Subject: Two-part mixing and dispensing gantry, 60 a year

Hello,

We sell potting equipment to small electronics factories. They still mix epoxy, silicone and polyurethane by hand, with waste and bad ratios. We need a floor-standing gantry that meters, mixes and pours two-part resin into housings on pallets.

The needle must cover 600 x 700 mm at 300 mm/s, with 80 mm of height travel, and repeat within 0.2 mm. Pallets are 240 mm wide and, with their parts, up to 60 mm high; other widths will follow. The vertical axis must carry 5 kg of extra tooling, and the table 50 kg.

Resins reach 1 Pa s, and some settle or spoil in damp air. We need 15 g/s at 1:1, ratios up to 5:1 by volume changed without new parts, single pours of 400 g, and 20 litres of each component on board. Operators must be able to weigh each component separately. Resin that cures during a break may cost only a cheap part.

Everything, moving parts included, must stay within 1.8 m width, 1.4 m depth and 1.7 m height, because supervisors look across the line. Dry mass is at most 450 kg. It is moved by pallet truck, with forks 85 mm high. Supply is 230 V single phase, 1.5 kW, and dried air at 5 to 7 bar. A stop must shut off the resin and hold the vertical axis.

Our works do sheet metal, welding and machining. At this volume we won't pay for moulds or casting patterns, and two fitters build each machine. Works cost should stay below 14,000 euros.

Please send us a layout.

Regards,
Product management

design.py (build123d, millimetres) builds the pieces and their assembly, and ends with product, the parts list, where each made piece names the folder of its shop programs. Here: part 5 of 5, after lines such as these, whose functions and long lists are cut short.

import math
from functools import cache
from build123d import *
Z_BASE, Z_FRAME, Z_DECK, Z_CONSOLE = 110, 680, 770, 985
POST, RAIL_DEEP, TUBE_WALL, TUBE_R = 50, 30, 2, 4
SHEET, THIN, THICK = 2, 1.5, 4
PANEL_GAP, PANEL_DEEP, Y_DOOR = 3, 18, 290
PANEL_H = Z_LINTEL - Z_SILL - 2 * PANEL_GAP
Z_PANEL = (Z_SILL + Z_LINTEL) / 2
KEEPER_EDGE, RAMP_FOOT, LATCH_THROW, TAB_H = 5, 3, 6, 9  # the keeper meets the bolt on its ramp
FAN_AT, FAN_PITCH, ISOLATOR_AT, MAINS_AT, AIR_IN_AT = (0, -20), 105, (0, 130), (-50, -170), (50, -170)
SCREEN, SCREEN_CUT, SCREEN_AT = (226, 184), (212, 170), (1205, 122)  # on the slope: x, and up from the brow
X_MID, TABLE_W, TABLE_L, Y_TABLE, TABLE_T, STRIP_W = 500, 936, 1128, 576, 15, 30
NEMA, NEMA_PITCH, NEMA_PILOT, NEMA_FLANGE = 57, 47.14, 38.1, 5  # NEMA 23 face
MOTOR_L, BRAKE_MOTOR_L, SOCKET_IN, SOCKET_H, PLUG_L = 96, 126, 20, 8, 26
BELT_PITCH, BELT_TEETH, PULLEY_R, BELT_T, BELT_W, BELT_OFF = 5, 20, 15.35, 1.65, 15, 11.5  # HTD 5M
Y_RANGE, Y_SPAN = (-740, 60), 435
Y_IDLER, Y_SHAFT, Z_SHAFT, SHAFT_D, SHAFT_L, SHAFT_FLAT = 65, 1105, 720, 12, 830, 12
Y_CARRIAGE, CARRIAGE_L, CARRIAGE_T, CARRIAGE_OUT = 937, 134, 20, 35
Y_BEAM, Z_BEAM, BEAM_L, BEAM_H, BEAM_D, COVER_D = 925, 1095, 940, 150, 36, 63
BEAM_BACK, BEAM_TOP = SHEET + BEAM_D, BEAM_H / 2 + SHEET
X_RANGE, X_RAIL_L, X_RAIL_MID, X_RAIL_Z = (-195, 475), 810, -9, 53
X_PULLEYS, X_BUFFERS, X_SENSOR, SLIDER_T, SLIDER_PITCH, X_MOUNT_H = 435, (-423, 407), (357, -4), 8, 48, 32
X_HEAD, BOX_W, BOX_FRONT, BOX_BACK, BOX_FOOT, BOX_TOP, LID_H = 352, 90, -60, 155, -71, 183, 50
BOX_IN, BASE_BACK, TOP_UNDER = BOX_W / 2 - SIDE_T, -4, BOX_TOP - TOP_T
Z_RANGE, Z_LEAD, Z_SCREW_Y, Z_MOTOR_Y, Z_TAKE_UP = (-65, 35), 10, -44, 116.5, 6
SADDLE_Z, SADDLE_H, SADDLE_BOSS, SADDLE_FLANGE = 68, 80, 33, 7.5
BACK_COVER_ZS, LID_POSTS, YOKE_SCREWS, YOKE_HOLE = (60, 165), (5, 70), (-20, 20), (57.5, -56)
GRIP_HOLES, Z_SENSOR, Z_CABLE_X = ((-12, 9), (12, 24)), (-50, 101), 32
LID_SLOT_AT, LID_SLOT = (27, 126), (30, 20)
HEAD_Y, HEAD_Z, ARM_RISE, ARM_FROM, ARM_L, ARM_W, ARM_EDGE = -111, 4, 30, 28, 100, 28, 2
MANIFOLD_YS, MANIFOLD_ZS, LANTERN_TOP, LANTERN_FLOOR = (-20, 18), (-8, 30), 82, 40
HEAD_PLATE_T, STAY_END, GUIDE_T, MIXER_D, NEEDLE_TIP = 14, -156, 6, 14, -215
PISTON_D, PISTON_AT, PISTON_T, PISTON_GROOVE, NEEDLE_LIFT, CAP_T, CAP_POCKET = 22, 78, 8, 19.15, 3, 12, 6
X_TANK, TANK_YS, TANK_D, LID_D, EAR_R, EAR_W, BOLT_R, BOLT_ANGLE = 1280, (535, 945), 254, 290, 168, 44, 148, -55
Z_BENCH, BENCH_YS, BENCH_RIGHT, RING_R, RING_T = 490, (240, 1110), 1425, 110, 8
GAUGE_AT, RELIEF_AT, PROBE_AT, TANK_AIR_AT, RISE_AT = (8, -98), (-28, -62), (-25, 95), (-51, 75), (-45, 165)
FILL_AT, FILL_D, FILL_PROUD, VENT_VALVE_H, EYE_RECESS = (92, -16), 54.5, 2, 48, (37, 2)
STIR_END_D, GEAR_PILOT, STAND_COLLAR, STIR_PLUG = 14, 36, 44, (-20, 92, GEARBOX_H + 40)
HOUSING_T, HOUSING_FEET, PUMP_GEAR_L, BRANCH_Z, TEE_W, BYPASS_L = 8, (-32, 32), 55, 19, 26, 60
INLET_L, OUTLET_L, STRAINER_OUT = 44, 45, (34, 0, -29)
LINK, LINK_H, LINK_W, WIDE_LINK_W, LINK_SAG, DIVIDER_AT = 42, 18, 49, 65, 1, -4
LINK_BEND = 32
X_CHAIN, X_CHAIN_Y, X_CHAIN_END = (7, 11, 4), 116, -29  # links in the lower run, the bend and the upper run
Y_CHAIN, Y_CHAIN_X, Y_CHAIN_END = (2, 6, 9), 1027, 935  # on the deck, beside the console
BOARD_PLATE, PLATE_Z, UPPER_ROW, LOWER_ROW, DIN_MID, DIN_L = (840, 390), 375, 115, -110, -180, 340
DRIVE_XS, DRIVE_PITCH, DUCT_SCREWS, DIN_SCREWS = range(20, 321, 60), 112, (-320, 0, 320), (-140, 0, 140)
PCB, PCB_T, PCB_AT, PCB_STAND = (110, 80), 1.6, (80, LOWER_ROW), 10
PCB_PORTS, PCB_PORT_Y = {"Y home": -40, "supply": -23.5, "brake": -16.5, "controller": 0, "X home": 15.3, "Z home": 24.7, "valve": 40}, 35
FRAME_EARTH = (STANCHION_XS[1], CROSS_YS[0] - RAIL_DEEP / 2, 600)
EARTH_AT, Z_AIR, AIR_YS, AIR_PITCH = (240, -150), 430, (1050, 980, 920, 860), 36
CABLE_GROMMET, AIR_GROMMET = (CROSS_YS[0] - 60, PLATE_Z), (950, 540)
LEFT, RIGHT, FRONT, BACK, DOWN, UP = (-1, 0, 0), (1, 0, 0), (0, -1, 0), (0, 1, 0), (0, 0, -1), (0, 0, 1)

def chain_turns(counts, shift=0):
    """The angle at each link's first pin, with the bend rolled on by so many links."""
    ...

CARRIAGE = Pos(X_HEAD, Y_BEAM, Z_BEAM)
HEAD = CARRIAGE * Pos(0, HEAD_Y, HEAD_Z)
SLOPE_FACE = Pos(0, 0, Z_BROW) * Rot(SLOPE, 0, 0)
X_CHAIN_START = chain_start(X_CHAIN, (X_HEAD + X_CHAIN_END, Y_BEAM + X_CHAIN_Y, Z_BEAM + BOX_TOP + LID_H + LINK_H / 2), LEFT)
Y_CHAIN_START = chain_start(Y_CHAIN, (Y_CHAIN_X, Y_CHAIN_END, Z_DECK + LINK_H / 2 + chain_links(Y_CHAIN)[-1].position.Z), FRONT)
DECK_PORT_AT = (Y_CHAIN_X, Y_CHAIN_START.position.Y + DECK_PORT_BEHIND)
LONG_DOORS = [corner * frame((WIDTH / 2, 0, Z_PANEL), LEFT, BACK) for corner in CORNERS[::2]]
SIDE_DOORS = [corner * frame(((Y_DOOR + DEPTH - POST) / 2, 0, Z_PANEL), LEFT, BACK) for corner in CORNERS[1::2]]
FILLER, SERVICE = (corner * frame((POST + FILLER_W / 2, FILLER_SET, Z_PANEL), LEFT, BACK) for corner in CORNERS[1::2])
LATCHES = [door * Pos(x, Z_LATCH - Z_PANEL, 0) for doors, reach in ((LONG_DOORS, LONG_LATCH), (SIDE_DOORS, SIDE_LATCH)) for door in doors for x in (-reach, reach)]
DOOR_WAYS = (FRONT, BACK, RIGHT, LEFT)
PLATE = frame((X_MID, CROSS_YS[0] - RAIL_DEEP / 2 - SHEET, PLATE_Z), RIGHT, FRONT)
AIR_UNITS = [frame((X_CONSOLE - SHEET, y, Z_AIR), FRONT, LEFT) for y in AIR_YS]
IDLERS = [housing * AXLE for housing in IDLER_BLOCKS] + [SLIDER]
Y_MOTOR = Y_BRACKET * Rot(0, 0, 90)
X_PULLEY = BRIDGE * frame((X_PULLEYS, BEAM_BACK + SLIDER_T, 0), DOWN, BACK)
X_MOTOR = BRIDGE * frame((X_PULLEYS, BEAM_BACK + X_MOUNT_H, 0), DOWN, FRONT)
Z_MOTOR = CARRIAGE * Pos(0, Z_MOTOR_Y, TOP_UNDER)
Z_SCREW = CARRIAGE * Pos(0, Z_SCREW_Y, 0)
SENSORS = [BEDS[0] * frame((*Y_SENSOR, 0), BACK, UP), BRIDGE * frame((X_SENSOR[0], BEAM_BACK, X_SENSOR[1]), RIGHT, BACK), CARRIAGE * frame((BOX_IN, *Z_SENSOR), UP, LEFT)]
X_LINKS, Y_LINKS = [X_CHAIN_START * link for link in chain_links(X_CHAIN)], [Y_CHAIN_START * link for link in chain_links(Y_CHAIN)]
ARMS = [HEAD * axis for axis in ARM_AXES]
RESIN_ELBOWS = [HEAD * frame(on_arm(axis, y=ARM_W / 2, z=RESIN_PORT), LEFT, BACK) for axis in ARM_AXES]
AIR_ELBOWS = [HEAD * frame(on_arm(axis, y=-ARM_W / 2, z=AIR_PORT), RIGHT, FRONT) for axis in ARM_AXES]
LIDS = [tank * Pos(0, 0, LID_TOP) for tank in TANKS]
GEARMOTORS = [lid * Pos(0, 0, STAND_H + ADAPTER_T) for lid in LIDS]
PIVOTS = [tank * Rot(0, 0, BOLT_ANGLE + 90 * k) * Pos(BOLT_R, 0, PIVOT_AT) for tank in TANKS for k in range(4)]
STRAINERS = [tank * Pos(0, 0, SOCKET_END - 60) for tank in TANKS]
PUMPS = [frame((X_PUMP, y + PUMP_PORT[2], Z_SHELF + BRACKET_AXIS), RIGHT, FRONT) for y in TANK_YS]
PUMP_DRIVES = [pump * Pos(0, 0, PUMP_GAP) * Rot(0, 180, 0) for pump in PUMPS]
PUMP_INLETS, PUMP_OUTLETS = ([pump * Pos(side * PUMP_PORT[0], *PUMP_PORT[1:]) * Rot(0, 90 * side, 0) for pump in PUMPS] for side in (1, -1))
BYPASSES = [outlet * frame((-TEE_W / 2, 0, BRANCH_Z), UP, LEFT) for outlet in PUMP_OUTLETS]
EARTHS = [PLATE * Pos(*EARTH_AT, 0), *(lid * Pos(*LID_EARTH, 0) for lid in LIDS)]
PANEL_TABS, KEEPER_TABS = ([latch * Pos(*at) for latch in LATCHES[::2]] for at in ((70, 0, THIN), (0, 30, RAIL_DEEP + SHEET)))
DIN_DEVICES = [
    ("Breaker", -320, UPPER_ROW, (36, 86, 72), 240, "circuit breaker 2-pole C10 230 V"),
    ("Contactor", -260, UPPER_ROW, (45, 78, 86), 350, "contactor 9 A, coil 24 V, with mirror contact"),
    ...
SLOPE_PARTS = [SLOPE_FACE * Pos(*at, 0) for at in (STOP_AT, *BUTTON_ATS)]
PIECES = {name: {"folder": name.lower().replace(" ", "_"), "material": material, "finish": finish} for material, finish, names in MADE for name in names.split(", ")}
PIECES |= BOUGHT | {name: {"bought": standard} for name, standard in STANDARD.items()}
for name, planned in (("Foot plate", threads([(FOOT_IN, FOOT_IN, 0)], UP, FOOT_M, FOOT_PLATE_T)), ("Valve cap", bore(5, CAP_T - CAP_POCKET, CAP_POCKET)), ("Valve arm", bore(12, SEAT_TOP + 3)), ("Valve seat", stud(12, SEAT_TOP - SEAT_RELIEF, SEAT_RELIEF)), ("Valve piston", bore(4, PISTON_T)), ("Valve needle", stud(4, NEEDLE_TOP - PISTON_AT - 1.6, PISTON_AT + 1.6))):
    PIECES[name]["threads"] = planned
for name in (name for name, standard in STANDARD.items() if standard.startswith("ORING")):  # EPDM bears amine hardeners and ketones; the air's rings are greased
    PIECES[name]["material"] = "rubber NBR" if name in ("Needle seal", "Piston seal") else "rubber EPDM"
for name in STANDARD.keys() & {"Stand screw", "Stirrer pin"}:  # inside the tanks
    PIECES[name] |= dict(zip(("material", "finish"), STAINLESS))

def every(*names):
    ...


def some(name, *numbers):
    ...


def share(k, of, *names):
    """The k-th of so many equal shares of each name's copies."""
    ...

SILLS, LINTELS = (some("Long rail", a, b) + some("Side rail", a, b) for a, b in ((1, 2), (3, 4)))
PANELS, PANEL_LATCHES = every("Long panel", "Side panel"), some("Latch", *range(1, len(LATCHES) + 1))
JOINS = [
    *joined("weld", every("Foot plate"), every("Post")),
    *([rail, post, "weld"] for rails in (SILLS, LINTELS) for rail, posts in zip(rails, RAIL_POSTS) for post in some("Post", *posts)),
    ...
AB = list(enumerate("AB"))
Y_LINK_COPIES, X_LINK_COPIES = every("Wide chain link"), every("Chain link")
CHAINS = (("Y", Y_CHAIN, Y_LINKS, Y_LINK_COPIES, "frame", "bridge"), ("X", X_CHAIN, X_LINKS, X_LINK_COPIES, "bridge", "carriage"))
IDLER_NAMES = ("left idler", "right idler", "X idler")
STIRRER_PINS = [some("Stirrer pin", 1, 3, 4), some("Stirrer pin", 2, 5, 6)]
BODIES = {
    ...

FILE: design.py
    "head": every("Saddle", "Z block", "Z block screw", "Ball nut", "Ball nut screw", "Z flag", "Slide plate", "Slide screw", "Head plate", "Head screw", "Head washer", "Head nut", "Manifold", "Manifold screw",
                  "Port seal", "Outlet nose", "Nose seal", "Nose screw", "Lantern", "Lantern screw", "Spindle bearing outer", "Mixer motor", "Mixer motor screw", "Mixer tube",
                  "Mixer nut", "Dispensing needle", "Mixer guide", "Guide screw", "Flush valve", "Valve arm", "Valve seat", "Seat seal", "Arm seal", "Arm pin", "Seat screw", "Rod seal", "Valve spring", "Valve cap",
                  "Cap screw", "Stroke screw", "Stroke nut", "Resin elbow", "Air elbow", "Sampling cock") + share(2, 3, "Flag screw"),
    "Y shaft": every("Cross shaft", "Y pulley", "Large pulley", "Large pulley screw", "Shaft bearing inner") + some("Pulley screw", 1, 2),
    "Y rotor": ["Axis rotor-1", "Small pulley-1", "Small pulley screw-1"],
    "X rotor": ["Axis rotor-2", "X pulley-1", "Pulley screw-3"],
    "Z rotor": ["Z rotor-1", "Small pulley-2", "Small pulley screw-2"],
    "Z screw": ["Ball screw-1", "Small pulley-3", "Small pulley screw-3", *every("Screw bearing inner", "Thrust bearing inner", "Shaft nut")],
    **{name: share(k, 3, "Idler", "Idler bearing outer") for k, name in enumerate(IDLER_NAMES)},
    "mixer": every("Mixer rotor", "Spindle coupling", "Coupling screw", "Spindle", "Spindle bearing inner", "Mixer element"),
    **{f"valve {part}": share(k, 2, "Valve needle", "Needle seal", "Valve piston", "Piston seal") for k, part in AB},
    **{f"pump {part}": share(k, 2, "Pump shaft", "Jaw coupling", "Jaw screw", "Pump drive shaft") for k, part in AB},
    **{f"stirrer {part}": share(k, 2, "Gearmotor shaft", "Stirrer coupling", "Stirrer set screw", "Stirrer shaft", "Stirrer bearing inner", "Paddle hub", "Paddle blade") + STIRRER_PINS[k] for k, part in AB},
    **{f"{axis} link {k + 1}": [copy] for axis, _, _, links, _, _ in CHAINS for k, copy in enumerate(links)}}


def spot(place, *offset):
    return [round(v, 3) for v in (place * Pos(*offset or (0, 0, 0))).position]


def heading(place, way=UP):
    return [round(v, 5) for v in (place * Pos(way)).position - place.position]


def hinge(name, on, place, axis, **more):
    return {"name": name, "type": "hinge", "on": on, "moves": name, "at": spot(place), "axis": list(axis)} | more


def slide(name, on, moves, at, axis, travel):
    return {"name": name, "type": "slide", "on": on, "moves": moves, "at": at, "axis": list(axis), "range": list(travel)}


def chain_joints(axis, counts, places, on):
    """A link bends one way, and hardly the other; the first can only lift a little off its tray."""
    yield hinge(f"{axis} link 1", on, places[0], heading(places[0], FRONT), range=[0, LINK_SAG])
    for k, (turn, place) in list(enumerate(zip(chain_turns(counts), places)))[1:]:
        yield hinge(f"{axis} link {k + 1}", f"{axis} link {k}", place, heading(place, FRONT), range=[round(-LINK_SAG - turn, 2), round(LINK_BEND - turn, 2)], limp=True)


JOINTS = [
    slide("Y", "frame", "bridge", [X_MID, Y_CARRIAGE, Z_SHAFT + PULLEY_R], BACK, Y_RANGE),
    slide("X", "bridge", "carriage", spot(CARRIAGE, 0, BEAM_BACK + SLIDER_T + BELT_OFF, PULLEY_R), RIGHT, X_RANGE),
    slide("Z", "carriage", "head", spot(Z_SCREW, 0, 0, SADDLE_Z), UP, Z_RANGE),
    hinge("Y shaft", "frame", Pos(X_MID, Y_SHAFT, Z_SHAFT), RIGHT),
    hinge("Y rotor", "frame", Y_MOTOR, RIGHT),
    hinge("X rotor", "bridge", X_PULLEY, BACK),
    hinge("Z screw", "carriage", Z_SCREW, UP),
    hinge("Z rotor", "carriage", Z_MOTOR, UP),
    *(hinge(name, on, place * Pos(0, 0, BELT_OFF), axis) for name, on, place, axis in zip(IDLER_NAMES, ("frame", "frame", "bridge"), IDLERS, (RIGHT, RIGHT, BACK))),
    hinge("mixer", "head", HEAD, UP),
    *(slide(f"valve {part}", "head", f"valve {part}", spot(ARMS[k], 0, 0, PISTON_AT), heading(ARMS[k]), (0, NEEDLE_LIFT)) for k, part in AB),
    *(hinge(f"pump {part}", "frame", PUMPS[k], BACK) for k, part in AB),
    *(hinge(f"stirrer {part}", "frame", LIDS[k], UP) for k, part in AB),
    *(joint for axis, counts, places, _, on, _ in CHAINS for joint in chain_joints(axis, counts, places, on))]

TURN_PER_MM = 360 / (BELT_TEETH * BELT_PITCH)
# The X and Y slides are clamped to their belts' straight runs
COUPLES = [
    {"follows": "Y shaft", "drive": "Y", "ratio": -TURN_PER_MM, "between": ["Y pulley-1", "Belt clamp-1"], "belt": "Y belt-1"},
    {"follows": "Y rotor", "drive": "Y shaft", "between": ["Small pulley-1", "Large pulley-1"], "belt": "Y stage belt-1"},
    *({"follows": name, "drive": "Y shaft", "between": [f"Idler-{k + 1}", f"Y pulley-{k + 1}"], "belt": f"Y belt-{k + 1}"} for k, name in enumerate(IDLER_NAMES[:2])),
    {"follows": "X rotor", "drive": "X", "ratio": TURN_PER_MM, "between": ["X pulley-1", "Belt grip-1"], "belt": "X belt-1"},
    {"follows": "X idler", "drive": "X rotor", "between": ["Idler-3", "X pulley-1"], "belt": "X belt-1"},
    {"follows": "Z screw", "drive": "Z", "ratio": -360 / Z_LEAD, "between": ["Ball screw-1", "Ball nut-1"], "unit": True},
    {"follows": "Z rotor", "drive": "Z screw", "between": ["Small pulley-2", "Small pulley-3"], "belt": "Z belt-1"}]

# At 20 g/s and 1 Pa s the valves see 9 bar and the pumps 13 (1.8 N m with their friction); thicker resin runs slower in proportion.
# The pumps trip at 15 bar, the bypass valves hold the lines to 18 whatever the controller does, and head and mixer are rated 20.
# A valve's spring gives 94 N shut and 120 lifted, against 23 N of resin at 18 bar and some 45 of seal drag; 5 bar of air gives 175 N.
# After each shot the pumps turn back 0.2 cc before the valves shut, which draws the drop back from the needle.
DRIVES = [
    {"joint": "Y", "by": ["Axis motor-1", "Axis rotor-1"], "rated": 200, "peak": 340, "speed": 300},
    {"joint": "X", "by": ["Axis motor-2", "Axis rotor-2"], "rated": 90, "peak": 120, "speed": 300},
    {"joint": "Z", "by": ["Z motor-1", "Z rotor-1"], "rated": 450, "peak": 1000, "speed": 100, "brake": True},
    {"joint": "mixer", "by": ["Mixer motor-1", "Mixer rotor-1"], "rated": 0.4, "peak": 1.2, "speed": 6000},
    *({"joint": f"valve {part}", "by": share(k, 2, "Valve arm", "Valve piston"), "rated": 175, "peak": 245, "speed": 60} for k, part in AB),
    *({"joint": f"pump {part}", "by": share(k, 2, "Pump drive", "Pump drive shaft"), "rated": 4, "peak": 9, "speed": 900} for k, part in AB),
    *({"joint": f"stirrer {part}", "by": share(k, 2, "Gearmotor", "Gearmotor shaft"), "rated": 18, "peak": 20, "speed": 270} for k, part in AB)]


def chain_pose(axis, counts, shift, free):
    turns = [after - before for before, after in zip(chain_turns(counts), chain_turns(counts, shift))]
    return {f"{axis} link {k}": round(turn, 3) for k, turn in enumerate(turns, 1) if k not in free}


def potting():
    way = [(0, -1, 0, 0), (1, -2, 0, 0), (1, -3, -60, 0), (1, -4, -60, 1), (1, -5, -60, 1), (1, -6, -60, 1), (2, -6, -60, 1), (2, -5, -60, 1),
           (2, -5, 20, 0), (3, -4, 20, 0), (4, -3, 20, 0), (4, -3, -60, 0), (4, -2, -60, 1), (4, -2, 0, 0)]
    pumped = 0
    for k, (x, y, z, flowing) in enumerate(way):
        pumped += flowing
        move = {"X": 2 * LINK * x, "Y": 2 * LINK * y, "Z": z, "mixer": 720 * pumped} | chain_pose("X", X_CHAIN, x, (8, 15)) | chain_pose("Y", Y_CHAIN, y, (7, 14))
        for _, part in AB:
            move |= {f"valve {part}": NEEDLE_LIFT * flowing, f"pump {part}": 240 * pumped, f"stirrer {part}": 100 * (k + 1)}
        yield {"move": move, "seconds": 0.5, "steady": True}


# ---------------------------------------------------------------- cables and hoses

LEAD, SIGNAL, AIR_TUBE, RESIN_HOSE, EARTH = "black rubber", "grey plastic", "#c9ced2 plastic", "#d4d4d4 plastic", "#7ab020 plastic"


def legs(d, body, *corners):
    """Straight runs on one body, rounded at every corner."""
    corners = [Vector(corner) for corner in corners]
    ways = [(b - a).normalized() for a, b in zip(corners, corners[1:])]
    points = [(corners[0], ways[0])]
    for corner, before, after in zip(corners[1:], ways, ways[1:]):
        reach = 3.3 * d * math.tan(math.radians(before.get_angle(after)) / 2)
        points += [(corner - before * reach, before), (corner + after * reach, after)] if reach > 0.1 else []
    return [[body, [round(v, 2) for v in at], [round(v, 4) for v in way]] for at, way in (*points, (corners[-1], ways[-1]))]


def cable(d, finish, *runs):
    """Each run is a body with its corners, or the points through a chain."""
    return {"d": d, "finish": finish, "through": [point for run in runs for point in (legs(d, *run) if isinstance(run, tuple) else run)]}


def in_chain(axis, places, across, up):
    return [[f"{axis} link {k + 1}", spot(place, LINK / 2, across, up), heading(place, RIGHT)] for k, place in enumerate(places[:-1])]


TERMINALS = {name: (x, y - math.copysign(case[1] / 2, y)) for name, x, y, case, _, _ in DIN_DEVICES}
TERMINALS |= {f"{axis} drive": (x, UPPER_ROW - 50) for axis, x in zip(("Y", "X", "Z", "Mixer", "A", "B"), DRIVE_XS)}
TERMINALS["Board"] = (PCB_AT[0], PCB_AT[1] + PCB_PORT_Y)
BOARD_DEPTH = PCB_STAND + PCB_T + 4


def to_duct(device, aside, depth, lane):
    """From a device's terminal through a slot of the duct into a lane."""
    x, y = TERMINALS[device]
    return [spot(PLATE, x + aside, y, depth), spot(PLATE, x + aside, lane, depth)]


def jumper(d, finish, first, second, depth, lane):
    return cable(d, finish, ("frame", *to_duct(*first, depth, lane), *to_duct(*second, depth, lane)[::-1]))


def from_duct(device, aside, depth, lane, x):
    """Along the duct and out of its end to x."""
    corners = to_duct(device, aside, depth, lane)
    return [*corners, (x, *corners[-1][1:])]


def over(corners, *moves):
    """More corners, each changing some of the last one's coordinates."""
    corners = list(corners)
    for move in moves:
        corners.append([move.get(axis, value) for axis, value in zip("xyz", corners[-1])])
    return corners


def on_carriage(*points):
    return [spot(CARRIAGE, *point) for point in points]


Y_FIXED, Y_MOVING, X_FIXED = Y_CHAIN_START.position, Y_LINKS[-1].position, X_CHAIN_START.position
Y_CLIMB, OVER_LID, ARCH_TOP = DECK_PORT_AT[1] + 9, BOX_TOP + LID_H + LINK_H / 2, 355
HOSE_D, MOTOR_LEAD, MAINS_LEAD, PLUG_END = 10, 9, 8, NEMA / 2 + SOCKET_H + PLUG_L
# Each line's place across and up, in the Y chain and in the X chain. The hoses have 20 % of room and the leads 10 %, with the divider between them.
LANES = {"resin A": ((-22.6, 0), (-14.6, 0)), "resin B": ((-10.7, 0), (-2.8, 0)), "X motor": ((1.9, -2.2),), "Z motor": ((11.9, -2.2), (15.5, -2.2)),
         "mixer": ((19.8, -3.8), (7.6, -3.8)), "air A": ((19.8, 2), (13.2, 4)), "air B": ((25.7, 3), (18, 4)), "Z home": ((25.7, -4.8), (7.6, 3)), "X home": ((25.7, -1),)}


def lane_x(line):
    return Y_CHAIN_X + LANES[line][0][0]


def to_bridge(corners, line):
    """Up through the deck and along the Y chain; also the point where the line leaves it."""
    u, v = LANES[line][0]
    climb = over(corners, {"x": lane_x(line), "y": Y_CLIMB + 1.2 * v}, {"z": Y_FIXED.Z + v}, {"y": Y_FIXED.Y + 4})
    return [("frame", *climb), in_chain("Y", Y_LINKS, u, v)], (lane_x(line), Y_MOVING.Y + 4, Y_MOVING.Z - v)


def to_carriage(corners, line):
    (runs, out), (u, v) = to_bridge(corners, line), LANES[line][1]
    tray = over([out], {"y": X_FIXED.Y + u}, {"z": X_FIXED.Z + v}, {"x": X_FIXED.X + 4})
    return [*runs, ("bridge", *tray), in_chain("X", X_LINKS, -u, v)], (X_CHAIN_END + 4, X_CHAIN_Y + u, OVER_LID - v)


def head_line(d, finish, corners, line, rise, apex, *fall):
    """An arch over the lid gives Z its slack; from its apex the line moves with the head, sliding through the yoke."""
    runs, out = to_carriage(corners, line)
    rise, fall = over([out], *rise), over([apex], *fall)
    knee, stretch = Vector(rise[-1]), Vector(apex) - Vector(rise[-1])
    return cable(d, finish, *runs, ("carriage", *on_carriage(*rise, knee + stretch * 0.28)), ("head", *on_carriage(knee + stretch * 0.68, *fall)))


def to_elbow(fitting, reach):
    x, y, z = Vector(spot(fitting, 0, 16, reach)) - CARRIAGE.position
    return {"z": BOX_TOP - 45}, {"x": x, "y": y, "z": z + 25}, {"z": z}

def axis_cables():
    for (k, part), side, hose_turn, air_turn in zip(AB, (-1, 1), (53, 47), (50, 58)):
        resin, air = f"resin {part}", f"air {part}"
        tee = over([spot(PUMP_OUTLETS[k], 0, 0, OUTLET_L)], {"x": lane_x(resin)})
        yield head_line(HOSE_D, RESIN_HOSE, tee, resin, [{"x": hose_turn}], (side * (YOKE_HOLE[0] - 2), YOKE_HOLE[1] + 2, ARCH_TOP), *to_elbow(RESIN_ELBOWS[k], 10))
        valve = over([spot(AIR_UNITS[3], 0, -10, 28 - 6 * side)], {"z": Z_AIR + 150})
        yield head_line(4, AIR_TUBE, valve, air, [{"x": air_turn}, {"z": OVER_LID + 45}], (side * (YOKE_HOLE[0] + 4), YOKE_HOLE[1] - 3, ARCH_TOP + 5), *to_elbow(AIR_ELBOWS[k], 6.5))
    socket = {"x": -NEMA / 2 - SOCKET_H / 2, "y": HEAD_Y, "z": BOX_TOP + 25}, {"z": HEAD_Z + LANTERN_TOP + MOTOR_L - SOCKET_IN + 10}
    yield head_line(5, SIGNAL, from_duct("Mixer drive", 0, 24, 4, lane_x("mixer")), "mixer", [{"x": 40}, {"z": OVER_LID + 65}], (-42, -92, ARCH_TOP + 20), {"z": BOX_TOP + 70}, *socket)
    runs, out = to_carriage(from_duct("Z drive", 0, 24, -4, lane_x("Z motor")), "Z motor")
    plug = Z_MOTOR_Y + PLUG_END
    yield cable(MOTOR_LEAD, LEAD, *runs, ("carriage", *on_carriage(*over([out], {"x": 31}, {"y": plug + 31}, {"x": 0, "z": TOP_UNDER + SOCKET_IN - BRAKE_MOTOR_L}, {"y": plug}))))
    runs, out = to_carriage(from_duct("Board", PCB_PORTS["Z home"], BOARD_DEPTH, 22, lane_x("Z home")), "Z home")
    inside = over([out], {"x": LID_SLOT_AT[0]}, {"z": BOX_TOP + 25}, {"x": Z_CABLE_X + 2, "y": Z_SENSOR[0]}, {"z": Z_SENSOR[1] + 14})
    yield cable(3, SIGNAL, *runs, ("carriage", *on_carriage(*inside)))
    runs, out = to_bridge(from_duct("Board", PCB_PORTS["X home"], BOARD_DEPTH, 18, lane_x("X home")), "X home")
    x, y, z = spot(SENSORS[1], 14, 0, 2.5)
    yield cable(3, SIGNAL, *runs, ("bridge", *over([out], {"y": X_FIXED.Y + 12.5}, {"z": Z_BEAM - 32}, {"x": x + 33}, {"y": y}, {"x": x + 12}, {"z": z}, {"x": x})))
    runs, out = to_bridge(from_duct("X drive", 0, 24, -13.5, lane_x("X motor")), "X motor")
    x, y, z = spot(X_MOTOR, 0, PLUG_END, SOCKET_IN - MOTOR_L)
    yield cable(MOTOR_LEAD, LEAD, *runs, ("bridge", *over([out], {"y": y}, {"z": z}, {"x": x})))
    x, y, z = spot(Y_MOTOR, 0, PLUG_END, SOCKET_IN - MOTOR_L)
    yield cable(MOTOR_LEAD, LEAD, ("frame", *over(from_duct("Y drive", 0, 24, -23, 955), {"y": y - 40}, {"x": x}, {"z": z}, {"y": y})))
    x, y, z = spot(SENSORS[0], 14, 0, 2.5)
    yield cable(3, SIGNAL, ("frame", *over(from_duct("Board", PCB_PORTS["Y home"], BOARD_DEPTH, -4, 70), {"y": y + 36}, {"x": RAIL_DEEP + 2.5}, {"z": z}, {"x": x, "y": y + 16}, {"y": y})))


def tank_cables(k, part):
    lid, depth, x, over_bench = LIDS[k], 35 + 10 * k, 1140 + 7 * k, Z_BENCH + 6 + 21 * k
    plug = spot(PUMP_DRIVES[k], 0, PLUG_END, SOCKET_IN - PUMP_GEAR_L - MOTOR_L)
    yield cable(MOTOR_LEAD, LEAD, ("frame", *over(from_duct(f"{part} drive", 0, depth, 9.5 * k - 6, plug[0]), {"y": plug[1]}, {"z": plug[2]})))
    socket = spot(PUMP_OUTLETS[k], 0, 58, BRANCH_Z)
    yield cable(4, SIGNAL, ("frame", *over(from_duct("Controller", 30 + 20 * k, depth, -15, x), {"y": socket[1] - 80}, {"x": socket[0], "y": socket[1]}, {"z": socket[2]})))

    def rise(corners, dx, dy, z):
        return over(corners, {"y": TANK_YS[k] + RISE_AT[1] + dy}, {"x": X_TANK + RISE_AT[0] + dx}, {"z": lid.position.Z + z})

    plug = spot(GEARMOTORS[k], *STIR_PLUG)
    bench = over(from_duct("Stirrer relays", 20 * k - 20, depth, 16.5, x - 14), {"z": over_bench + 7})
    yield cable(7, LEAD, ("frame", *over(rise(bench, 1, 5, plug[2] - lid.position.Z), {"x": plug[0], "y": plug[1] + 30}, {"y": plug[1]})))
    probe = spot(lid, *PROBE_AT, 26)
    bench = over(from_duct("Controller", 20 * k - 10, depth, 10.5, x), {"z": over_bench + 14})
    yield cable(4, SIGNAL, ("frame", *over(rise(bench, 4, -4, 56), {"x": probe[0], "y": probe[1]}, {"z": probe[2]})))
    lug = spot(EARTHS[k + 1], 0, 17, 3.4)
    bench = over(from_duct("Terminal strip", 40 * k - 17, depth, 22.5, x - 28), {"z": over_bench})
    yield cable(3, EARTH, ("frame", *over(rise(bench, -1, -7.5, 3.4), {"x": lug[0]}, {"y": lug[1]})))
    y = AIR_GROMMET[0] - 4 + 8 * k
    supply = over([spot(AIR_UNITS[k + 1], 0, -10, 36 - 12 * k)], {"z": Z_AIR + 30}, {"y": y, "z": AIR_GROMMET[1] - 40}, {"z": AIR_GROMMET[1]}, {"x": x - 30})
    yield cable(6, AIR_TUBE, ("frame", *over(rise(supply, TANK_AIR_AT[0] - RISE_AT[0], -1, VENT_VALVE_H + 10), {"y": TANK_YS[k] + TANK_AIR_AT[1] + 16})))
    tail, branch = spot(PUMP_INLETS[k], 0, 0, INLET_L), spot(PUMP_INLETS[k], TEE_W, 0, BRANCH_Z)
    yield cable(16, RESIN_HOSE, ("frame", *over([spot(STRAINERS[k], *STRAINER_OUT)], {"x": X_TANK + 120}, {"z": tail[2]}, {"x": tail[0]})))
    yield cable(HOSE_D, RESIN_HOSE, ("frame", *over([spot(BYPASSES[k], 0, 0, BYPASS_L)], {"y": TANK_YS[k] + 120}, {"x": branch[0]}, {"y": branch[1]})))


def cabinet_cables():
    # 230 V: cord, isolator, breaker, terminals; from there the 24 V supply, and through the contactor the 48 V supply and the stirrers
    cord = over([spot(SERVICE, *MAINS_AT, -60)], {"x": 110}, {"y": spot(SERVICE, *ISOLATOR_AT, 0)[1], "z": Z_PANEL + ISOLATOR_AT[1] - 70}, {"z": Z_PANEL + ISOLATOR_AT[1]}, {"x": spot(SERVICE, 0, 0, 55)[0]})
    yield cable(9, LEAD, ("frame", *cord))
    x, y, z = spot(SERVICE, ISOLATOR_AT[0] - 10, ISOLATOR_AT[1], 46)
    yield cable(MAINS_LEAD, LEAD, ("frame", *over(from_duct("Breaker", 0, 40, 3, x), {"z": z}, {"y": y})))
    for devices, depth in ((("Breaker", "Terminal strip"), 31), (("Contactor", "Stirrer relays"), 51)):
        yield cable(MAINS_LEAD, LEAD, ("frame", *(spot(PLATE, *TERMINALS[device], depth) for device in devices)))
    yield jumper(MAINS_LEAD, LEAD, ("Terminal strip", 18.5), ("Contactor", 18.5), 31, 0)
    yield jumper(MAINS_LEAD, LEAD, ("Terminal strip", -20), ("Control supply", 0), 22, 3)
    yield jumper(MAINS_LEAD, LEAD, ("Contactor", 0), ("Drive supply", -20), 41, 3)
    x, y, z = spot(PLATE, EARTH_AT[0], EARTH_AT[1] + 17, 3.4)
    yield cable(3, EARTH, ("frame", *over(to_duct("Terminal strip", 0, 14, -22), {"x": x}, {"z": z + 50}, {"y": y, "z": z + 15}, {"z": z})))
    x, y, z = FRAME_EARTH
    yield cable(3, EARTH, ("frame", *over(from_duct("Terminal strip", -3, 12.5, -22, 935), {"z": z - 160}, {"y": y - 40, "z": z - 100}, {"z": z}, {"x": x}, {"y": y - TAB_H})))
    for latch, panel_tab, keeper_tab in zip(LATCHES[::2], PANEL_TABS, KEEPER_TABS):
        slack = (spot(latch, x, y, 52) for x, y in ((70, 0), (70, -50), (0, -50), (0, 30)))
        yield cable(2.5, EARTH, ("frame", spot(panel_tab, 0, 0, TAB_H), *slack, spot(keeper_tab, 0, 0, TAB_H)))
    # 48 V through a fuse each, step signals and the enable line to the six drives
    yield jumper(10, LEAD, ("Drive supply", 40), ("Drive fuses", -20), 41, 0)
    drives = [f"{axis} drive" for axis in ("Y", "X", "Z", "Mixer", "A", "B")]
    for k, (drive, before) in enumerate(zip(drives, ["Safety relay", *drives])):
        yield jumper(6, LEAD, ("Drive fuses", 20 - 20 * (k % 3)), (drive, 0), 49 + 6 * (k // 3), 12 - 6.5 * (k % 3))
        yield jumper(3, SIGNAL, ("Controller", 20 * (k % 3) - 70), (drive, 3), 13 + 5 * (k // 3), 14 + 4 * (k % 3))
        yield jumper(3, SIGNAL, (before, 6), (drive, -6), 66, 42)
    # 24 V, and the stop circuit
    yield jumper(4, SIGNAL, ("Control supply", 0), ("Controller", -50), 32, 0)
    yield jumper(4, SIGNAL, ("Control supply", 0), ("Safety relay", 0), 58, -20)
    yield jumper(4, SIGNAL, ("Safety relay", 0), ("Contactor", 0), 14, 4)
    yield jumper(3, SIGNAL, ("Safety relay", -3), ("Controller", -50), 46, -10)
    yield jumper(3, SIGNAL, ("Controller", -70), ("Stirrer relays", 0), 52, -12)
    yield jumper(4, SIGNAL, ("Safety relay", 0), ("Board", PCB_PORTS["supply"]), BOARD_DEPTH, -16)
    yield jumper(5, SIGNAL, ("Controller", 70), ("Board", PCB_PORTS["controller"]), BOARD_DEPTH, 2)
    yield jumper(3, SIGNAL, ("Board", PCB_PORTS["brake"]), ("Z drive", -3), BOARD_DEPTH, 8)
    for k, colour in enumerate(("red plastic", "blue plastic")):
        x, y, _ = spot(SERVICE, FAN_AT[0] - 57, 0, SHEET + 25)
        yield cable(2, colour, ("frame", *over(from_duct("Control supply", 4 * k - 2, 44, 24 + 3 * k, 62), {"y": y}, {"x": x})))
        x, y, _ = spot(AIR_UNITS[3], 0, 0, 44)
        yield cable(2, colour, ("frame", *over(from_duct("Board", PCB_PORTS["valve"] + 1.3 - 2.6 * k, BOARD_DEPTH, 10 + 4 * k, 960), {"y": y}, {"x": x})))
    controls = [(SLOPE_FACE * Pos(*SCREEN_AT, 0), 36, ("Controller", -30), 6), (SLOPE_PARTS[0], 48.5, ("Safety relay", 0), 5), (SLOPE_PARTS[1], 45, ("Safety relay", 3), 4), (SLOPE_PARTS[2], 45, ("Controller", 10), 4)]
    for (place, deep, device, d), (depth, lane) in zip(controls, ((44, -6), (52, 0), (51, 7), (52, -7))):
        under = spot(place, 0, 0, -deep - 50)
        yield cable(d, SIGNAL, ("frame", *over(from_duct(*device, depth, lane, under[0]), {"z": Z_FRAME}), under, spot(place, 0, 0, -deep)))
    # Air: inlet, filter, both tank regulators, solenoid
    x, y, z = spot(AIR_UNITS[0], -20, -30, 22)
    yield cable(8, AIR_TUBE, ("frame", *over([spot(SERVICE, *AIR_IN_AT, -50)], {"x": x - 100}, {"x": x, "y": y + 35}, {"z": z}, {"y": y})))
    for (first, a), (second, b) in zip(zip(AIR_UNITS, (20, 18, 18)), zip(AIR_UNITS[1:], (18, 18, 11))):
        yield cable(8, AIR_TUBE, ("frame", spot(first, a, -30, 22), spot(second, -b, -30, 22)))


CABLES = [*cabinet_cables(), *axis_cables(), *(line for k, part in AB for line in tank_cables(k, part))]


# ---------------------------------------------------------------- order of assembly


def put(what, way=UP, travel=60):
    what = [what] if isinstance(what, str) else what
    return {"put": what, "from": [round(v, 5) for v in Vector(way)], "travel": travel}


def led(what, *moves):
    return {"put": [what] if isinstance(what, str) else what, "path": [list(move) for move in moves]}


def wound(what, how="wound"):
    return {"put": [what], "in_place": how}


def group(name, first, *steps):
    return {"group": name, "steps": [{"put": [first] if isinstance(first, str) else first}, *steps]}


def fitted(name, way, travel, first, *steps):
    """Built aside, then put in."""
    return [group(name, first, *steps), put("@" + name, way, travel)]


def back(way):
    return -Vector(way)


def bearing(name, k):
    return [f"{name} outer-{k}", f"{name} inner-{k}"]


def frame_steps():
    yield {"put": every("Foot plate")}
    yield group("partition", "Partition-1", put(every("Air unit nut"), RIGHT))
    yield group("deck", "Deck-1", put(some("Anchor nut", 1, 2), DOWN))
    yield group("shelf", "Pump shelf-1", put(every("Pad")[7:]))
    yield group("bench", "Tank bench-1", put("Bench stay-1", DOWN, 340))
    for pieces in (every("Post"), SILLS[:2], SILLS[2:], some("Bearer", 1, 2, 5), "Floor-1", every("Panel pin", "Stanchion"), "@partition"):
        yield put(pieces, UP, 600)
    yield from (led("@shelf", (20, 0, 0), (0, 0, 600)), put("@bench", UP, 600))
    for pieces in (LINTELS[:2], LINTELS[2:], some("Bearer", 3, 4), every("Cross tube"), every("Pad")[:7] + every("Table post"), every("Keeper")):
        yield put(pieces, UP, 150)
    yield from (put(f"Earth tab-{k + 5}", back(way), 12) for k, way in enumerate(DOOR_WAYS))
    yield put("Earth tab-9", FRONT, 12)
    yield from (put("Side filler-1", RIGHT), put("Service panel-1", LEFT), put(every("Console side")), put("Console skin-1", UP, 330), put("@deck", UP, 330))
    yield from fitted("feet", DOWN, 60, every("Levelling foot"), put(every("Foot nut"), UP, 110))


def earth_steps(k, way):
    return (put(f"Earth {name}-{k}", way, 140) for name in ("washer", "lug", "screw"))


def flange_screws(k, way, sides):
    """They go in from the side, between the bell housing's flanges."""
    return (led(share(2 * k + n, 8, "Pump screw"), Vector(way) * 20, Vector(side) * 60) for n, side in enumerate(sides))


def cabinet_steps():
    yield from fitted("electrics", FRONT, 350, "Electrical plate-1", put(every("Device nut", "Board nut"), BACK, 20),
                      put(every("DIN rail", "Wire duct", "Stepper drive", "Board standoff"), FRONT, 100), put(every("Device screw"), FRONT, 100),
                      put([f"{device[0]}-1" for device in DIN_DEVICES], FRONT, 100), put("Interface board-1", FRONT, 140), put(every("Board screw"), FRONT, 140),
                      *earth_steps(1, FRONT), put("Earth nut-1", BACK, 20))
    yield put(every("Plate screw"), FRONT, 200)
    yield from (led("Large grommet-1", (60, 0, 0), (0, -250, 0)), put(some("Grommet", 1, 2, 3), RIGHT, 450), put(some("Grommet", 4, 5)), put("Bench grommet-1", FRONT, 300))
    yield from (put(every("Filter regulator", "Tank regulator", "Solenoid valve"), LEFT), put(every("Air unit screw"), LEFT))
    yield from (put("Fan-1", RIGHT), put(every("Fan screw"), LEFT), put("Fan guard-1", RIGHT), put(every("Fan nut"), RIGHT), put(every("Isolator", "Mains gland", "Air inlet"), LEFT, 70), put(["Button nut-4", *every("Gland nut")], RIGHT, 70))
    for k, part in AB:
        yield group(f"pump set {part}", share(k, 2, "Bell housing"), put(share(k, 2, "Gear pump", "Pump shaft"), BACK, 70), *flange_screws(k, FRONT, (LEFT, RIGHT)),
                    put(share(k, 2, "Hose tail"), RIGHT), put(share(k, 2, "Pressure sensor"), LEFT), put(share(k, 2, "Bypass valve"), BACK), put(share(k, 2, "Jaw coupling"), FRONT, 70),
                    put(share(k, 2, "Pump drive", "Pump drive shaft"), FRONT), *flange_screws(k + 2, BACK, (RIGHT, LEFT)), put(share(k, 2, "Jaw screw")))
        yield led(f"@pump set {part}", (0, 0, 10), (0, 40, 0), (450, 0, 0))
    yield led(every("Housing screw"), (0, 0, 100), (450, 0, 0))


def idler_steps(k, way):
    outer, inner, spacers = 2 * k + 2, 2 * k + 1, share(k, 3, "Idler spacer")
    yield put(spacers[0], way)
    yield from fitted(f"idler wheel {k + 1}", way, 40, f"Idler-{k + 1}", put(bearing("Idler bearing", inner), back(way)), put(spacers[1], way), put(bearing("Idler bearing", outer), way))
    yield from (put(spacers[2], way), put(every("Y idler axle", "X idler axle")[k], way))


def y_axis_steps():
    yield from (put(every("Y bed"), UP, 100), put(every("Bed screw"), UP, 100), put(every("Y rail"), UP, 100), put(every("Y rail screw"), UP, 100))
    yield from (led(some("Y block", 1, 3), (0, 198, 0), (0, 0, 100)), led(some("Y block", 2, 4), (0, 126, 0), (0, 0, 100)))
    yield from (put(some("Buffer", 1, 2, 3, 4) + ["Home sensor-1"], UP, 100), put(share(0, 3, "Sensor screw"), UP, 100))
    sides = list(enumerate((LEFT, RIGHT)))
    yield from fitted("cross shaft", UP, 100, "Cross shaft-1", put("Large pulley-1", RIGHT, 100), *(put(f"Y pulley-{k + 1}", way) for k, way in sides), put(some("Pulley screw", 1, 2) + ["Large pulley screw-1"]),
                      *(step for k, way in sides for step in fitted(f"bearing block {k + 1}", way, 40, f"Bearing block-{k + 1}", put(bearing("Shaft bearing", k + 1), back(way)))))
    for k, way in sides:
        yield from fitted(f"Y idler {k + 1}", UP, 100, f"Idler block-{k + 1}", *idler_steps(k, back(way)))
    yield from (put(every("Pedestal washer"), UP, 100), put(every("Pedestal screw"), UP, 100))
    yield from (put(every("Jack block"), UP, 100), put(every("Jack block screw"), UP, 100), put(every("Jack screw"), BACK, 20))
    yield from fitted("Y motor", UP, 100, "Motor bracket-1", put(["Axis motor-1", "Axis rotor-1"], LEFT), put(every("Y motor screw"), LEFT, 110), put(every("Y motor nut"), RIGHT),
                      put("Small pulley-1", RIGHT), put("Small pulley screw-1"))
    # The endless stage belt is slipped over the cross shaft before its blocks are screwed down
    yield from (put(every("Bracket screw"), UP, 100), wound("Y stage belt-1"), put(every("Belt clamp")), wound("Y belt-1"), wound("Y belt-2"))


def z_unit():
    return group("Z unit", "Z base-1", put(every("Z rail"), FRONT), put(every("Z rail screw"), FRONT), put(some("Z block", 1, 3), UP, 160), put(some("Z block", 2, 4), UP, 110),
                 *fitted("saddle", FRONT, 60, "Saddle-1", put("Z flag-1", RIGHT), put(share(2, 3, "Flag screw"), RIGHT)), put(every("Z block screw"), FRONT),
                 put(["Ball screw-1", "Ball nut-1"], UP, 260), put(every("Ball nut screw"), UP, 110),
                 *(put(share(k, 2, "Z dowel", "Z diamond pin"), way, 20) for k, way in enumerate((DOWN, UP))),
                 *fitted("Z foot", DOWN, 50, "Z foot-1", put(bearing("Thrust bearing", 1), DOWN), put("Bearing cap-1", DOWN), put(share(0, 2, "Bearing cap screw"), DOWN), put(every("Short buffer"))),
                 put("Shaft nut-1", DOWN, 20),
                 *fitted("Z top", UP, 170, "Z top-1", put(bearing("Screw bearing", 1), DOWN), put("Bearing cap-2", DOWN), put(share(1, 2, "Bearing cap screw") + some("Buffer", 7, 8), DOWN),
                         *fitted("Z motor", DOWN, 60, ["Z motor-1", "Z rotor-1"], put("Small pulley-2"), put("Small pulley screw-2", RIGHT)),
                         put(every("Z motor washer")), put(every("Z motor screw")), put(every("Z motor nut"), DOWN, 140)),
                 put("Small pulley-3"), put("Small pulley screw-3", RIGHT), wound("Z belt-1"), put("Left box side-1", LEFT),
                 *fitted("right box side", RIGHT, 60, "Right box side-1", put("Home sensor-3", LEFT), put(share(2, 3, "Sensor screw"), LEFT)),
                 put(every("Box screw")[:9], LEFT), put(every("Box screw")[9:18], RIGHT), put("Box back-1", BACK), put(every("Box back screw"), BACK), put(every("Lid standoff")),
                 *fitted("box lid", UP, 60, "Box lid-1", put(some("Anchor nut", 7, 8), DOWN), put("Lid grommet-1"), put("Hose yoke-1", FRONT), put(every("Yoke screw"), FRONT), put(every("Yoke nut"), BACK)), put(every("Lid screw")),
                 put("Slide plate-1", FRONT), put(every("Slide screw"), FRONT))


def bridge():
    return group("bridge", "Beam-1", put(every("X rail"), BACK), put(every("X rail screw"), BACK), put(some("X block", 2, 4), LEFT, 400), put(some("X block", 1, 3), LEFT, 330),
                 put(some("Buffer", 5, 6) + ["Home sensor-2"], BACK), put(share(1, 3, "Sensor screw"), BACK),
                 put(every("Beam cover", "Cover angle"), FRONT, 80), put(share(0, 2, "Cover screw")), put(share(1, 2, "Cover screw"), DOWN), put("X motor mount-1", BACK),
                 *fitted("X motor", BACK, 60, ["Axis motor-2", "Axis rotor-2"], put("X pulley-1", FRONT), put("Pulley screw-3", DOWN)), put(every("X motor screw"), BACK, 140),
                 *fitted("X idler", BACK, 60, "Idler slider-1", *idler_steps(2, BACK)), put(every("Slider washer"), BACK), put(every("Slider screw"), BACK), put("Belt grip-1", BACK), wound("X belt-1"),
                 *fitted("back plate", BACK, 120, "Back plate-1", put("Home flag-2", FRONT), put(share(1, 3, "Flag screw"), FRONT)), put(every("Back plate screw"), BACK, 110),
                 *fitted("left foot", DOWN, 60, "Y carriage-1", put("Home flag-1", DOWN), put(share(0, 3, "Flag screw"), DOWN)), put("Y carriage-2", DOWN),
                 *(step for k, (name, way) in enumerate((("Left upright-1", LEFT), ("Right upright-1", RIGHT)))
                   for step in (*fitted(f"upright {k + 1}", way, 60, name, put(share(k, 2, "Dowel", "Diamond pin"), back(way))), put(share(k, 2, "Upright screw", "Beam screw"), way))),
                 put(every("Tray standoff"), BACK, 140), group("X tray", "X chain tray-1", put(some("Anchor nut", 3, 4), DOWN)), led("@X tray", (0, 0, -20), (0, 120, 0)),
                 put(every("Tray screw")[:4], BACK, 12),
                 *fitted("riser", RIGHT, 60, "Riser-1", put(some("Anchor nut", 5, 6)), put("Wide moving anchor-1", DOWN), put(some("Anchor screw", 5, 6), DOWN)), put(every("Tray screw")[4:], RIGHT, 80),
                 z_unit(), put("@Z unit", UP, 300), put(every("Box screw")[18:20], LEFT), put(every("Box screw")[20:], RIGHT),
                 put(["Fixed anchor-1", "Moving anchor-1"], UP, 60), put(some("Anchor screw", 3, 4, 7, 8)), *(wound(link, "threaded") for link in X_LINK_COPIES))


def table_steps():
    slid_in = ((0, 0, 20), (0, -1200, 0))
    yield group("table", "Table-1", put(every("End strip"), DOWN), put(every("Side strip"), DOWN), put(every("Strip screw"), DOWN))
    yield from (led("@table", *slid_in), put(every("Table washer")), put(every("Table screw")))
    yield group("tracks", every("Track"), *(put(some("Slot nut", k, k + 4), LEFT, 900) for k in (4, 3, 2, 1)))
    yield from (led("@tracks", *slid_in), put(every("Track screw")))
    yield group("fixture rails", every("Fixture rail"), *(put(share(k, 2, name), way) for k, way in enumerate((FRONT, BACK)) for name in ("Rail clamp", "Rail clamp screw")))
    yield from (led("@fixture rails", *slid_in), put(every("Thumb screw")))


def valve_steps(k, part):
    out, one = heading(ARMS[k]), lambda *names: share(k, 2, *names)
    yield from fitted(f"valve {part}", out, 40, one("Valve arm"), put(one("Rod seal"), back(out), 50),
                      *fitted(f"seat {part}", back(out), 45, one("Valve seat"), put(one("Seat seal"), back(out), 10), put(one("Arm seal"), out, 45)), put(one("Arm pin"), back(out), 20),
                      *fitted(f"needle {part}", out, 110, one("Valve needle"), put(one("Needle seal"), out, 30), put(one("Valve piston"), out, 20), put(one("Piston seal"), out, 10)),
                      put(one("Valve spring"), out), put(one("Valve cap"), out), put(one("Cap screw"), out),
                      *fitted(f"stroke screw {part}", out, 40, one("Stroke screw"), put(one("Stroke nut"), back(out))),
                      put(one("Resin elbow"), BACK), put(one("Air elbow", "Sampling cock"), FRONT))


def head():
    return group("head", "Manifold-1", *fitted("nose", DOWN, 30, "Outlet nose-1", put(every("Port seal"), UP, 10), put("Nose seal-1", DOWN, 10)), put(every("Nose screw"), DOWN),
                 *fitted("lantern", UP, 30, "Lantern-1", put(bearing("Spindle bearing", 1))), put(every("Lantern screw")), put("Spindle-1", UP, 130), put("Spindle coupling-1"),
                 put(["Mixer motor-1", "Mixer rotor-1"]), put(every("Mixer motor screw"), UP, 110), put(every("Coupling screw"), RIGHT, 40),
                 put("Head plate-1", BACK), put(every("Manifold screw"), BACK), *(step for k, part in AB for step in valve_steps(k, part)),
                 put(every("Seat screw"), FRONT), put("Flush valve-1", FRONT))


def tank_steps(k, part):
    one = lambda *names: share(k, 2, *names)
    pivots = list(zip(range(4 * k + 1, 4 * k + 5), PIVOTS[4 * k:]))
    yield from fitted(f"tank {part}", UP, 520, one("Tank shell"), *fitted(f"cone {part}", DOWN, 90, one("Tank cone"), put(one("Outlet socket"), DOWN)),
                      put(one("Tank foot"), DOWN), put(one("Tank flange")), put(one("Tank lug"), DOWN, 600))
    yield from (*(led(one(name), (0, 0, -down), (450, 0, 0)) for name, down in (("Tank screw", 70), ("Ball valve", 70), ("Strainer", 20))), put(one("Lid seal")))
    stirrer = fitted(f"stirrer {part}", UP, 600, one("Stirrer stand"), *(put(bearing("Stirrer bearing", 2 * k + n), UP, 90) for n in (1, 2)), put(one("Lip seal", "Stand seal"), DOWN),
                     put(one("Stirrer coupling"), UP, 70), put(one("Stirrer shaft"), DOWN), put(STIRRER_PINS[k][0], FRONT),
                     put(one("Motor adapter")), put(one("Adapter screw")), put(one("Gearmotor", "Gearmotor shaft")), put(one("Gearmotor screw"), DOWN), put(one("Stirrer set screw"), LEFT))
    yield from fitted(f"lid {part}", UP, 620, one("Tank lid"), put(one("Filler socket", "Lifting eye")), put(one("Level probe"), UP, 520), *stirrer, put(one("Stand screw"), DOWN),
                      *(step for n in (2, 1) for step in fitted(f"paddle {part}{n}", DOWN, 280, f"Paddle hub-{2 * k + n}", put(share(2 * k + n - 1, 4, "Paddle blade")))),
                      put(STIRRER_PINS[k][1:], FRONT), put(one("Relief valve", "Vent valve", "Filler plug"), UP, 20), put(one("Tank air elbow"), UP, 20),
                      put(one("Gauge", "Gauge dial", "Gauge pointer")), *earth_steps(k + 2, UP))
    for n, pivot in pivots:
        yield from (put(f"Swing bolt-{n}", heading(pivot, RIGHT), 40), put(f"Pivot screw-{n}", heading(pivot, FRONT)), put(f"Pivot nut-{n}", heading(pivot, BACK), 30))
    yield put(one("Eye nut"), UP, 30)


def closing_steps():
    out = heading(SLOPE_FACE)
    yield from (put(every("Touch screen", "Stop collar", "Reset button", "Start button"), out), put(every("Stop switch", "Stop mushroom"), out), led(some("Button nut", 1, 2, 3), back(out) * 60, (-60, 0, -400), (0, -300, 0)))
    yield from (put("Electrical cover-1", FRONT, 250), put(every("Electrical cover screw"), FRONT, 170))
    yield from fitted("drip tray", RIGHT, 450, "Drip tray-1", put("Tray end-1", FRONT), put("Tray end-2", BACK))
    for k, (name, door, way) in enumerate(zip(PANELS, LONG_DOORS + SIDE_DOORS, DOOR_WAYS)):
        tip = {"at": spot(door, 0, -PANEL_H / 2, PANEL_DEEP - 12), "axis": heading(door, LEFT), "angle": 10}
        yield group(f"panel {k + 1}", name, put(f"Earth tab-{k + 1}", back(way)))
        yield led(f"@panel {k + 1}", (0, 0, 12), Vector(way) * 60) | {"turn": tip}
        yield from (led(share(k, 4, "Latch bolt"), (0, 0, -LATCH_THROW), Vector(way) * 60), put(some("Latch", 2 * k + 1, 2 * k + 2), way))
    yield put("Latch-9", FRONT)


def order():
    yield from (*frame_steps(), *cabinet_steps(), *y_axis_steps(), put(["Deck grommet-1", "Wide fixed anchor-1"], UP, 20), put(some("Anchor screw", 1, 2), UP, 20))
    yield from (bridge(), put("@bridge", UP, 320), put(every("Belt clamp washer")), put(every("Y block screw", "Belt clamp screw")), *(wound(link, "threaded") for link in Y_LINK_COPIES))
    yield from (wound("Left brush-1", "threaded"), wound("Right brush-1", "threaded"), *table_steps(), head(), put("@head", FRONT, 80))
    yield from (put(share(k, 2, name), way) for name in ("Head washer", "Head nut") for k, way in enumerate((LEFT, RIGHT)))
    yield put(every("Head screw"), FRONT, 70)
    yield group("mixer", "Mixer tube-1", put("Mixer element-1", UP, 150), put("Mixer nut-1", DOWN, 180))
    yield from (put("Mixer guide-1", DOWN, 20), put(every("Guide screw"), DOWN, 20), led("@mixer", (0, 0, -27), (0, -60, 0)), put("Dispensing needle-1", DOWN, 20))
    for k, part in AB:
        yield from tank_steps(k, part)
    yield from closing_steps()


if __name__ == "__main__":
    product = {
        "name": "Two-part mixing and dispensing gantry",
        "yearly": 60,
        "pieces": PIECES,
        "bodies": BODIES,
        "joins": JOINS,
        "joints": JOINTS,
        "stops": [{"joint": f"valve {part}", "at": at, "between": share(k, 2, "Valve needle", stop)} for k, part in AB for at, stop in ((0, "Valve seat"), (NEEDLE_LIFT, "Stroke screw"))],
        "loops": [{"between": [f"{axis} link {sum(counts)}", moving], "at": spot(places[-1]), "axis": heading(places[-1], FRONT)} for axis, counts, places, _, _, moving in CHAINS],
        "couples": COUPLES,
        "drives": DRIVES,
        "bends": [["Left brush-1", "Left upright-1"], ["Right brush-1", "Right upright-1"]],
        "springs": [{"copy": f"Valve spring-{k + 1}", "from": ["head", spot(ARMS[k], 0, 0, ARM_L + CAP_POCKET)], "to": [f"valve {part}", spot(ARMS[k], 0, 0, PISTON_AT + PISTON_T)]} for k, part in AB],
        "tools": [{"on": "Dispensing needle-1", "at": spot(HEAD, 0, 0, NEEDLE_TIP), "payload_kg": 5}],  # the slide plate carries this load, not the needle
        "carries": [{"on": ["Table-1"], "newtons": 500}],
        # 230 V, in 1.5 mm2: mains gland, isolator, C10 breaker, terminals. Through the contactor and a solid-state relay each: stirrer gearmotors A and B.
        #   Earth: own leads to the electrical plate, the frame, each tank lid and each panel, and a core in each gearmotor's cable.
        # 48 V 20 A, behind the contactor: in 4 mm2 to the fuse block, then through 6.3 A and 1 mm2 to each of six drives, stepped by the controller.
        #   Y (in the apron), X (Y chain), Z (both chains) and pumps A and B run closed loop, with phases, encoder and Z's brake leads in one
        #   hybrid cable; a drive's alarm stops them all. The mixer (both chains) runs open loop.
        # 24 V 5 A: controller, touch screen, fan, start button, pressure sensors (which stop the pumps at 15 bar, or when one loses pressure),
        #   level probes, and the safety relay with its stop switch and reset button.
        #   Safety relay: its contacts hold the contactor, whose mirror contact it watches, the drives' enable line and the interface board's supply.
        #   Its status output goes to the controller, which drops every output at a stop; after Reset nothing runs until Start, which homes first.
        #   Interface board: Z brake and valve solenoid (low-side switches), Y, X and Z home sensors.
        #   The brake's lead also passes the Z drive's brake output, so that it lifts only while the motor holds the head.
        # Cables and hoses are tied at both ends of each chain; ties, the small plugs and the air tees are not drawn
        "cables": CABLES,
        "order": list(order()),
        "show": list(potting()),
        "spec": {"grams": 380000, "volts": 230, "watts": 1500,
                 "flows": [{"of": "resin", "bar": 18, "in": spot(RESIN_ELBOWS[k], 0, 14, 10), "out": spot(HEAD, 0, 0, NEEDLE_TIP + 1),
                            "open": {f"valve {part}": NEEDLE_LIFT}, "shut": {f"valve {part}": 0}, "bore": 2} for k, part in AB]}}
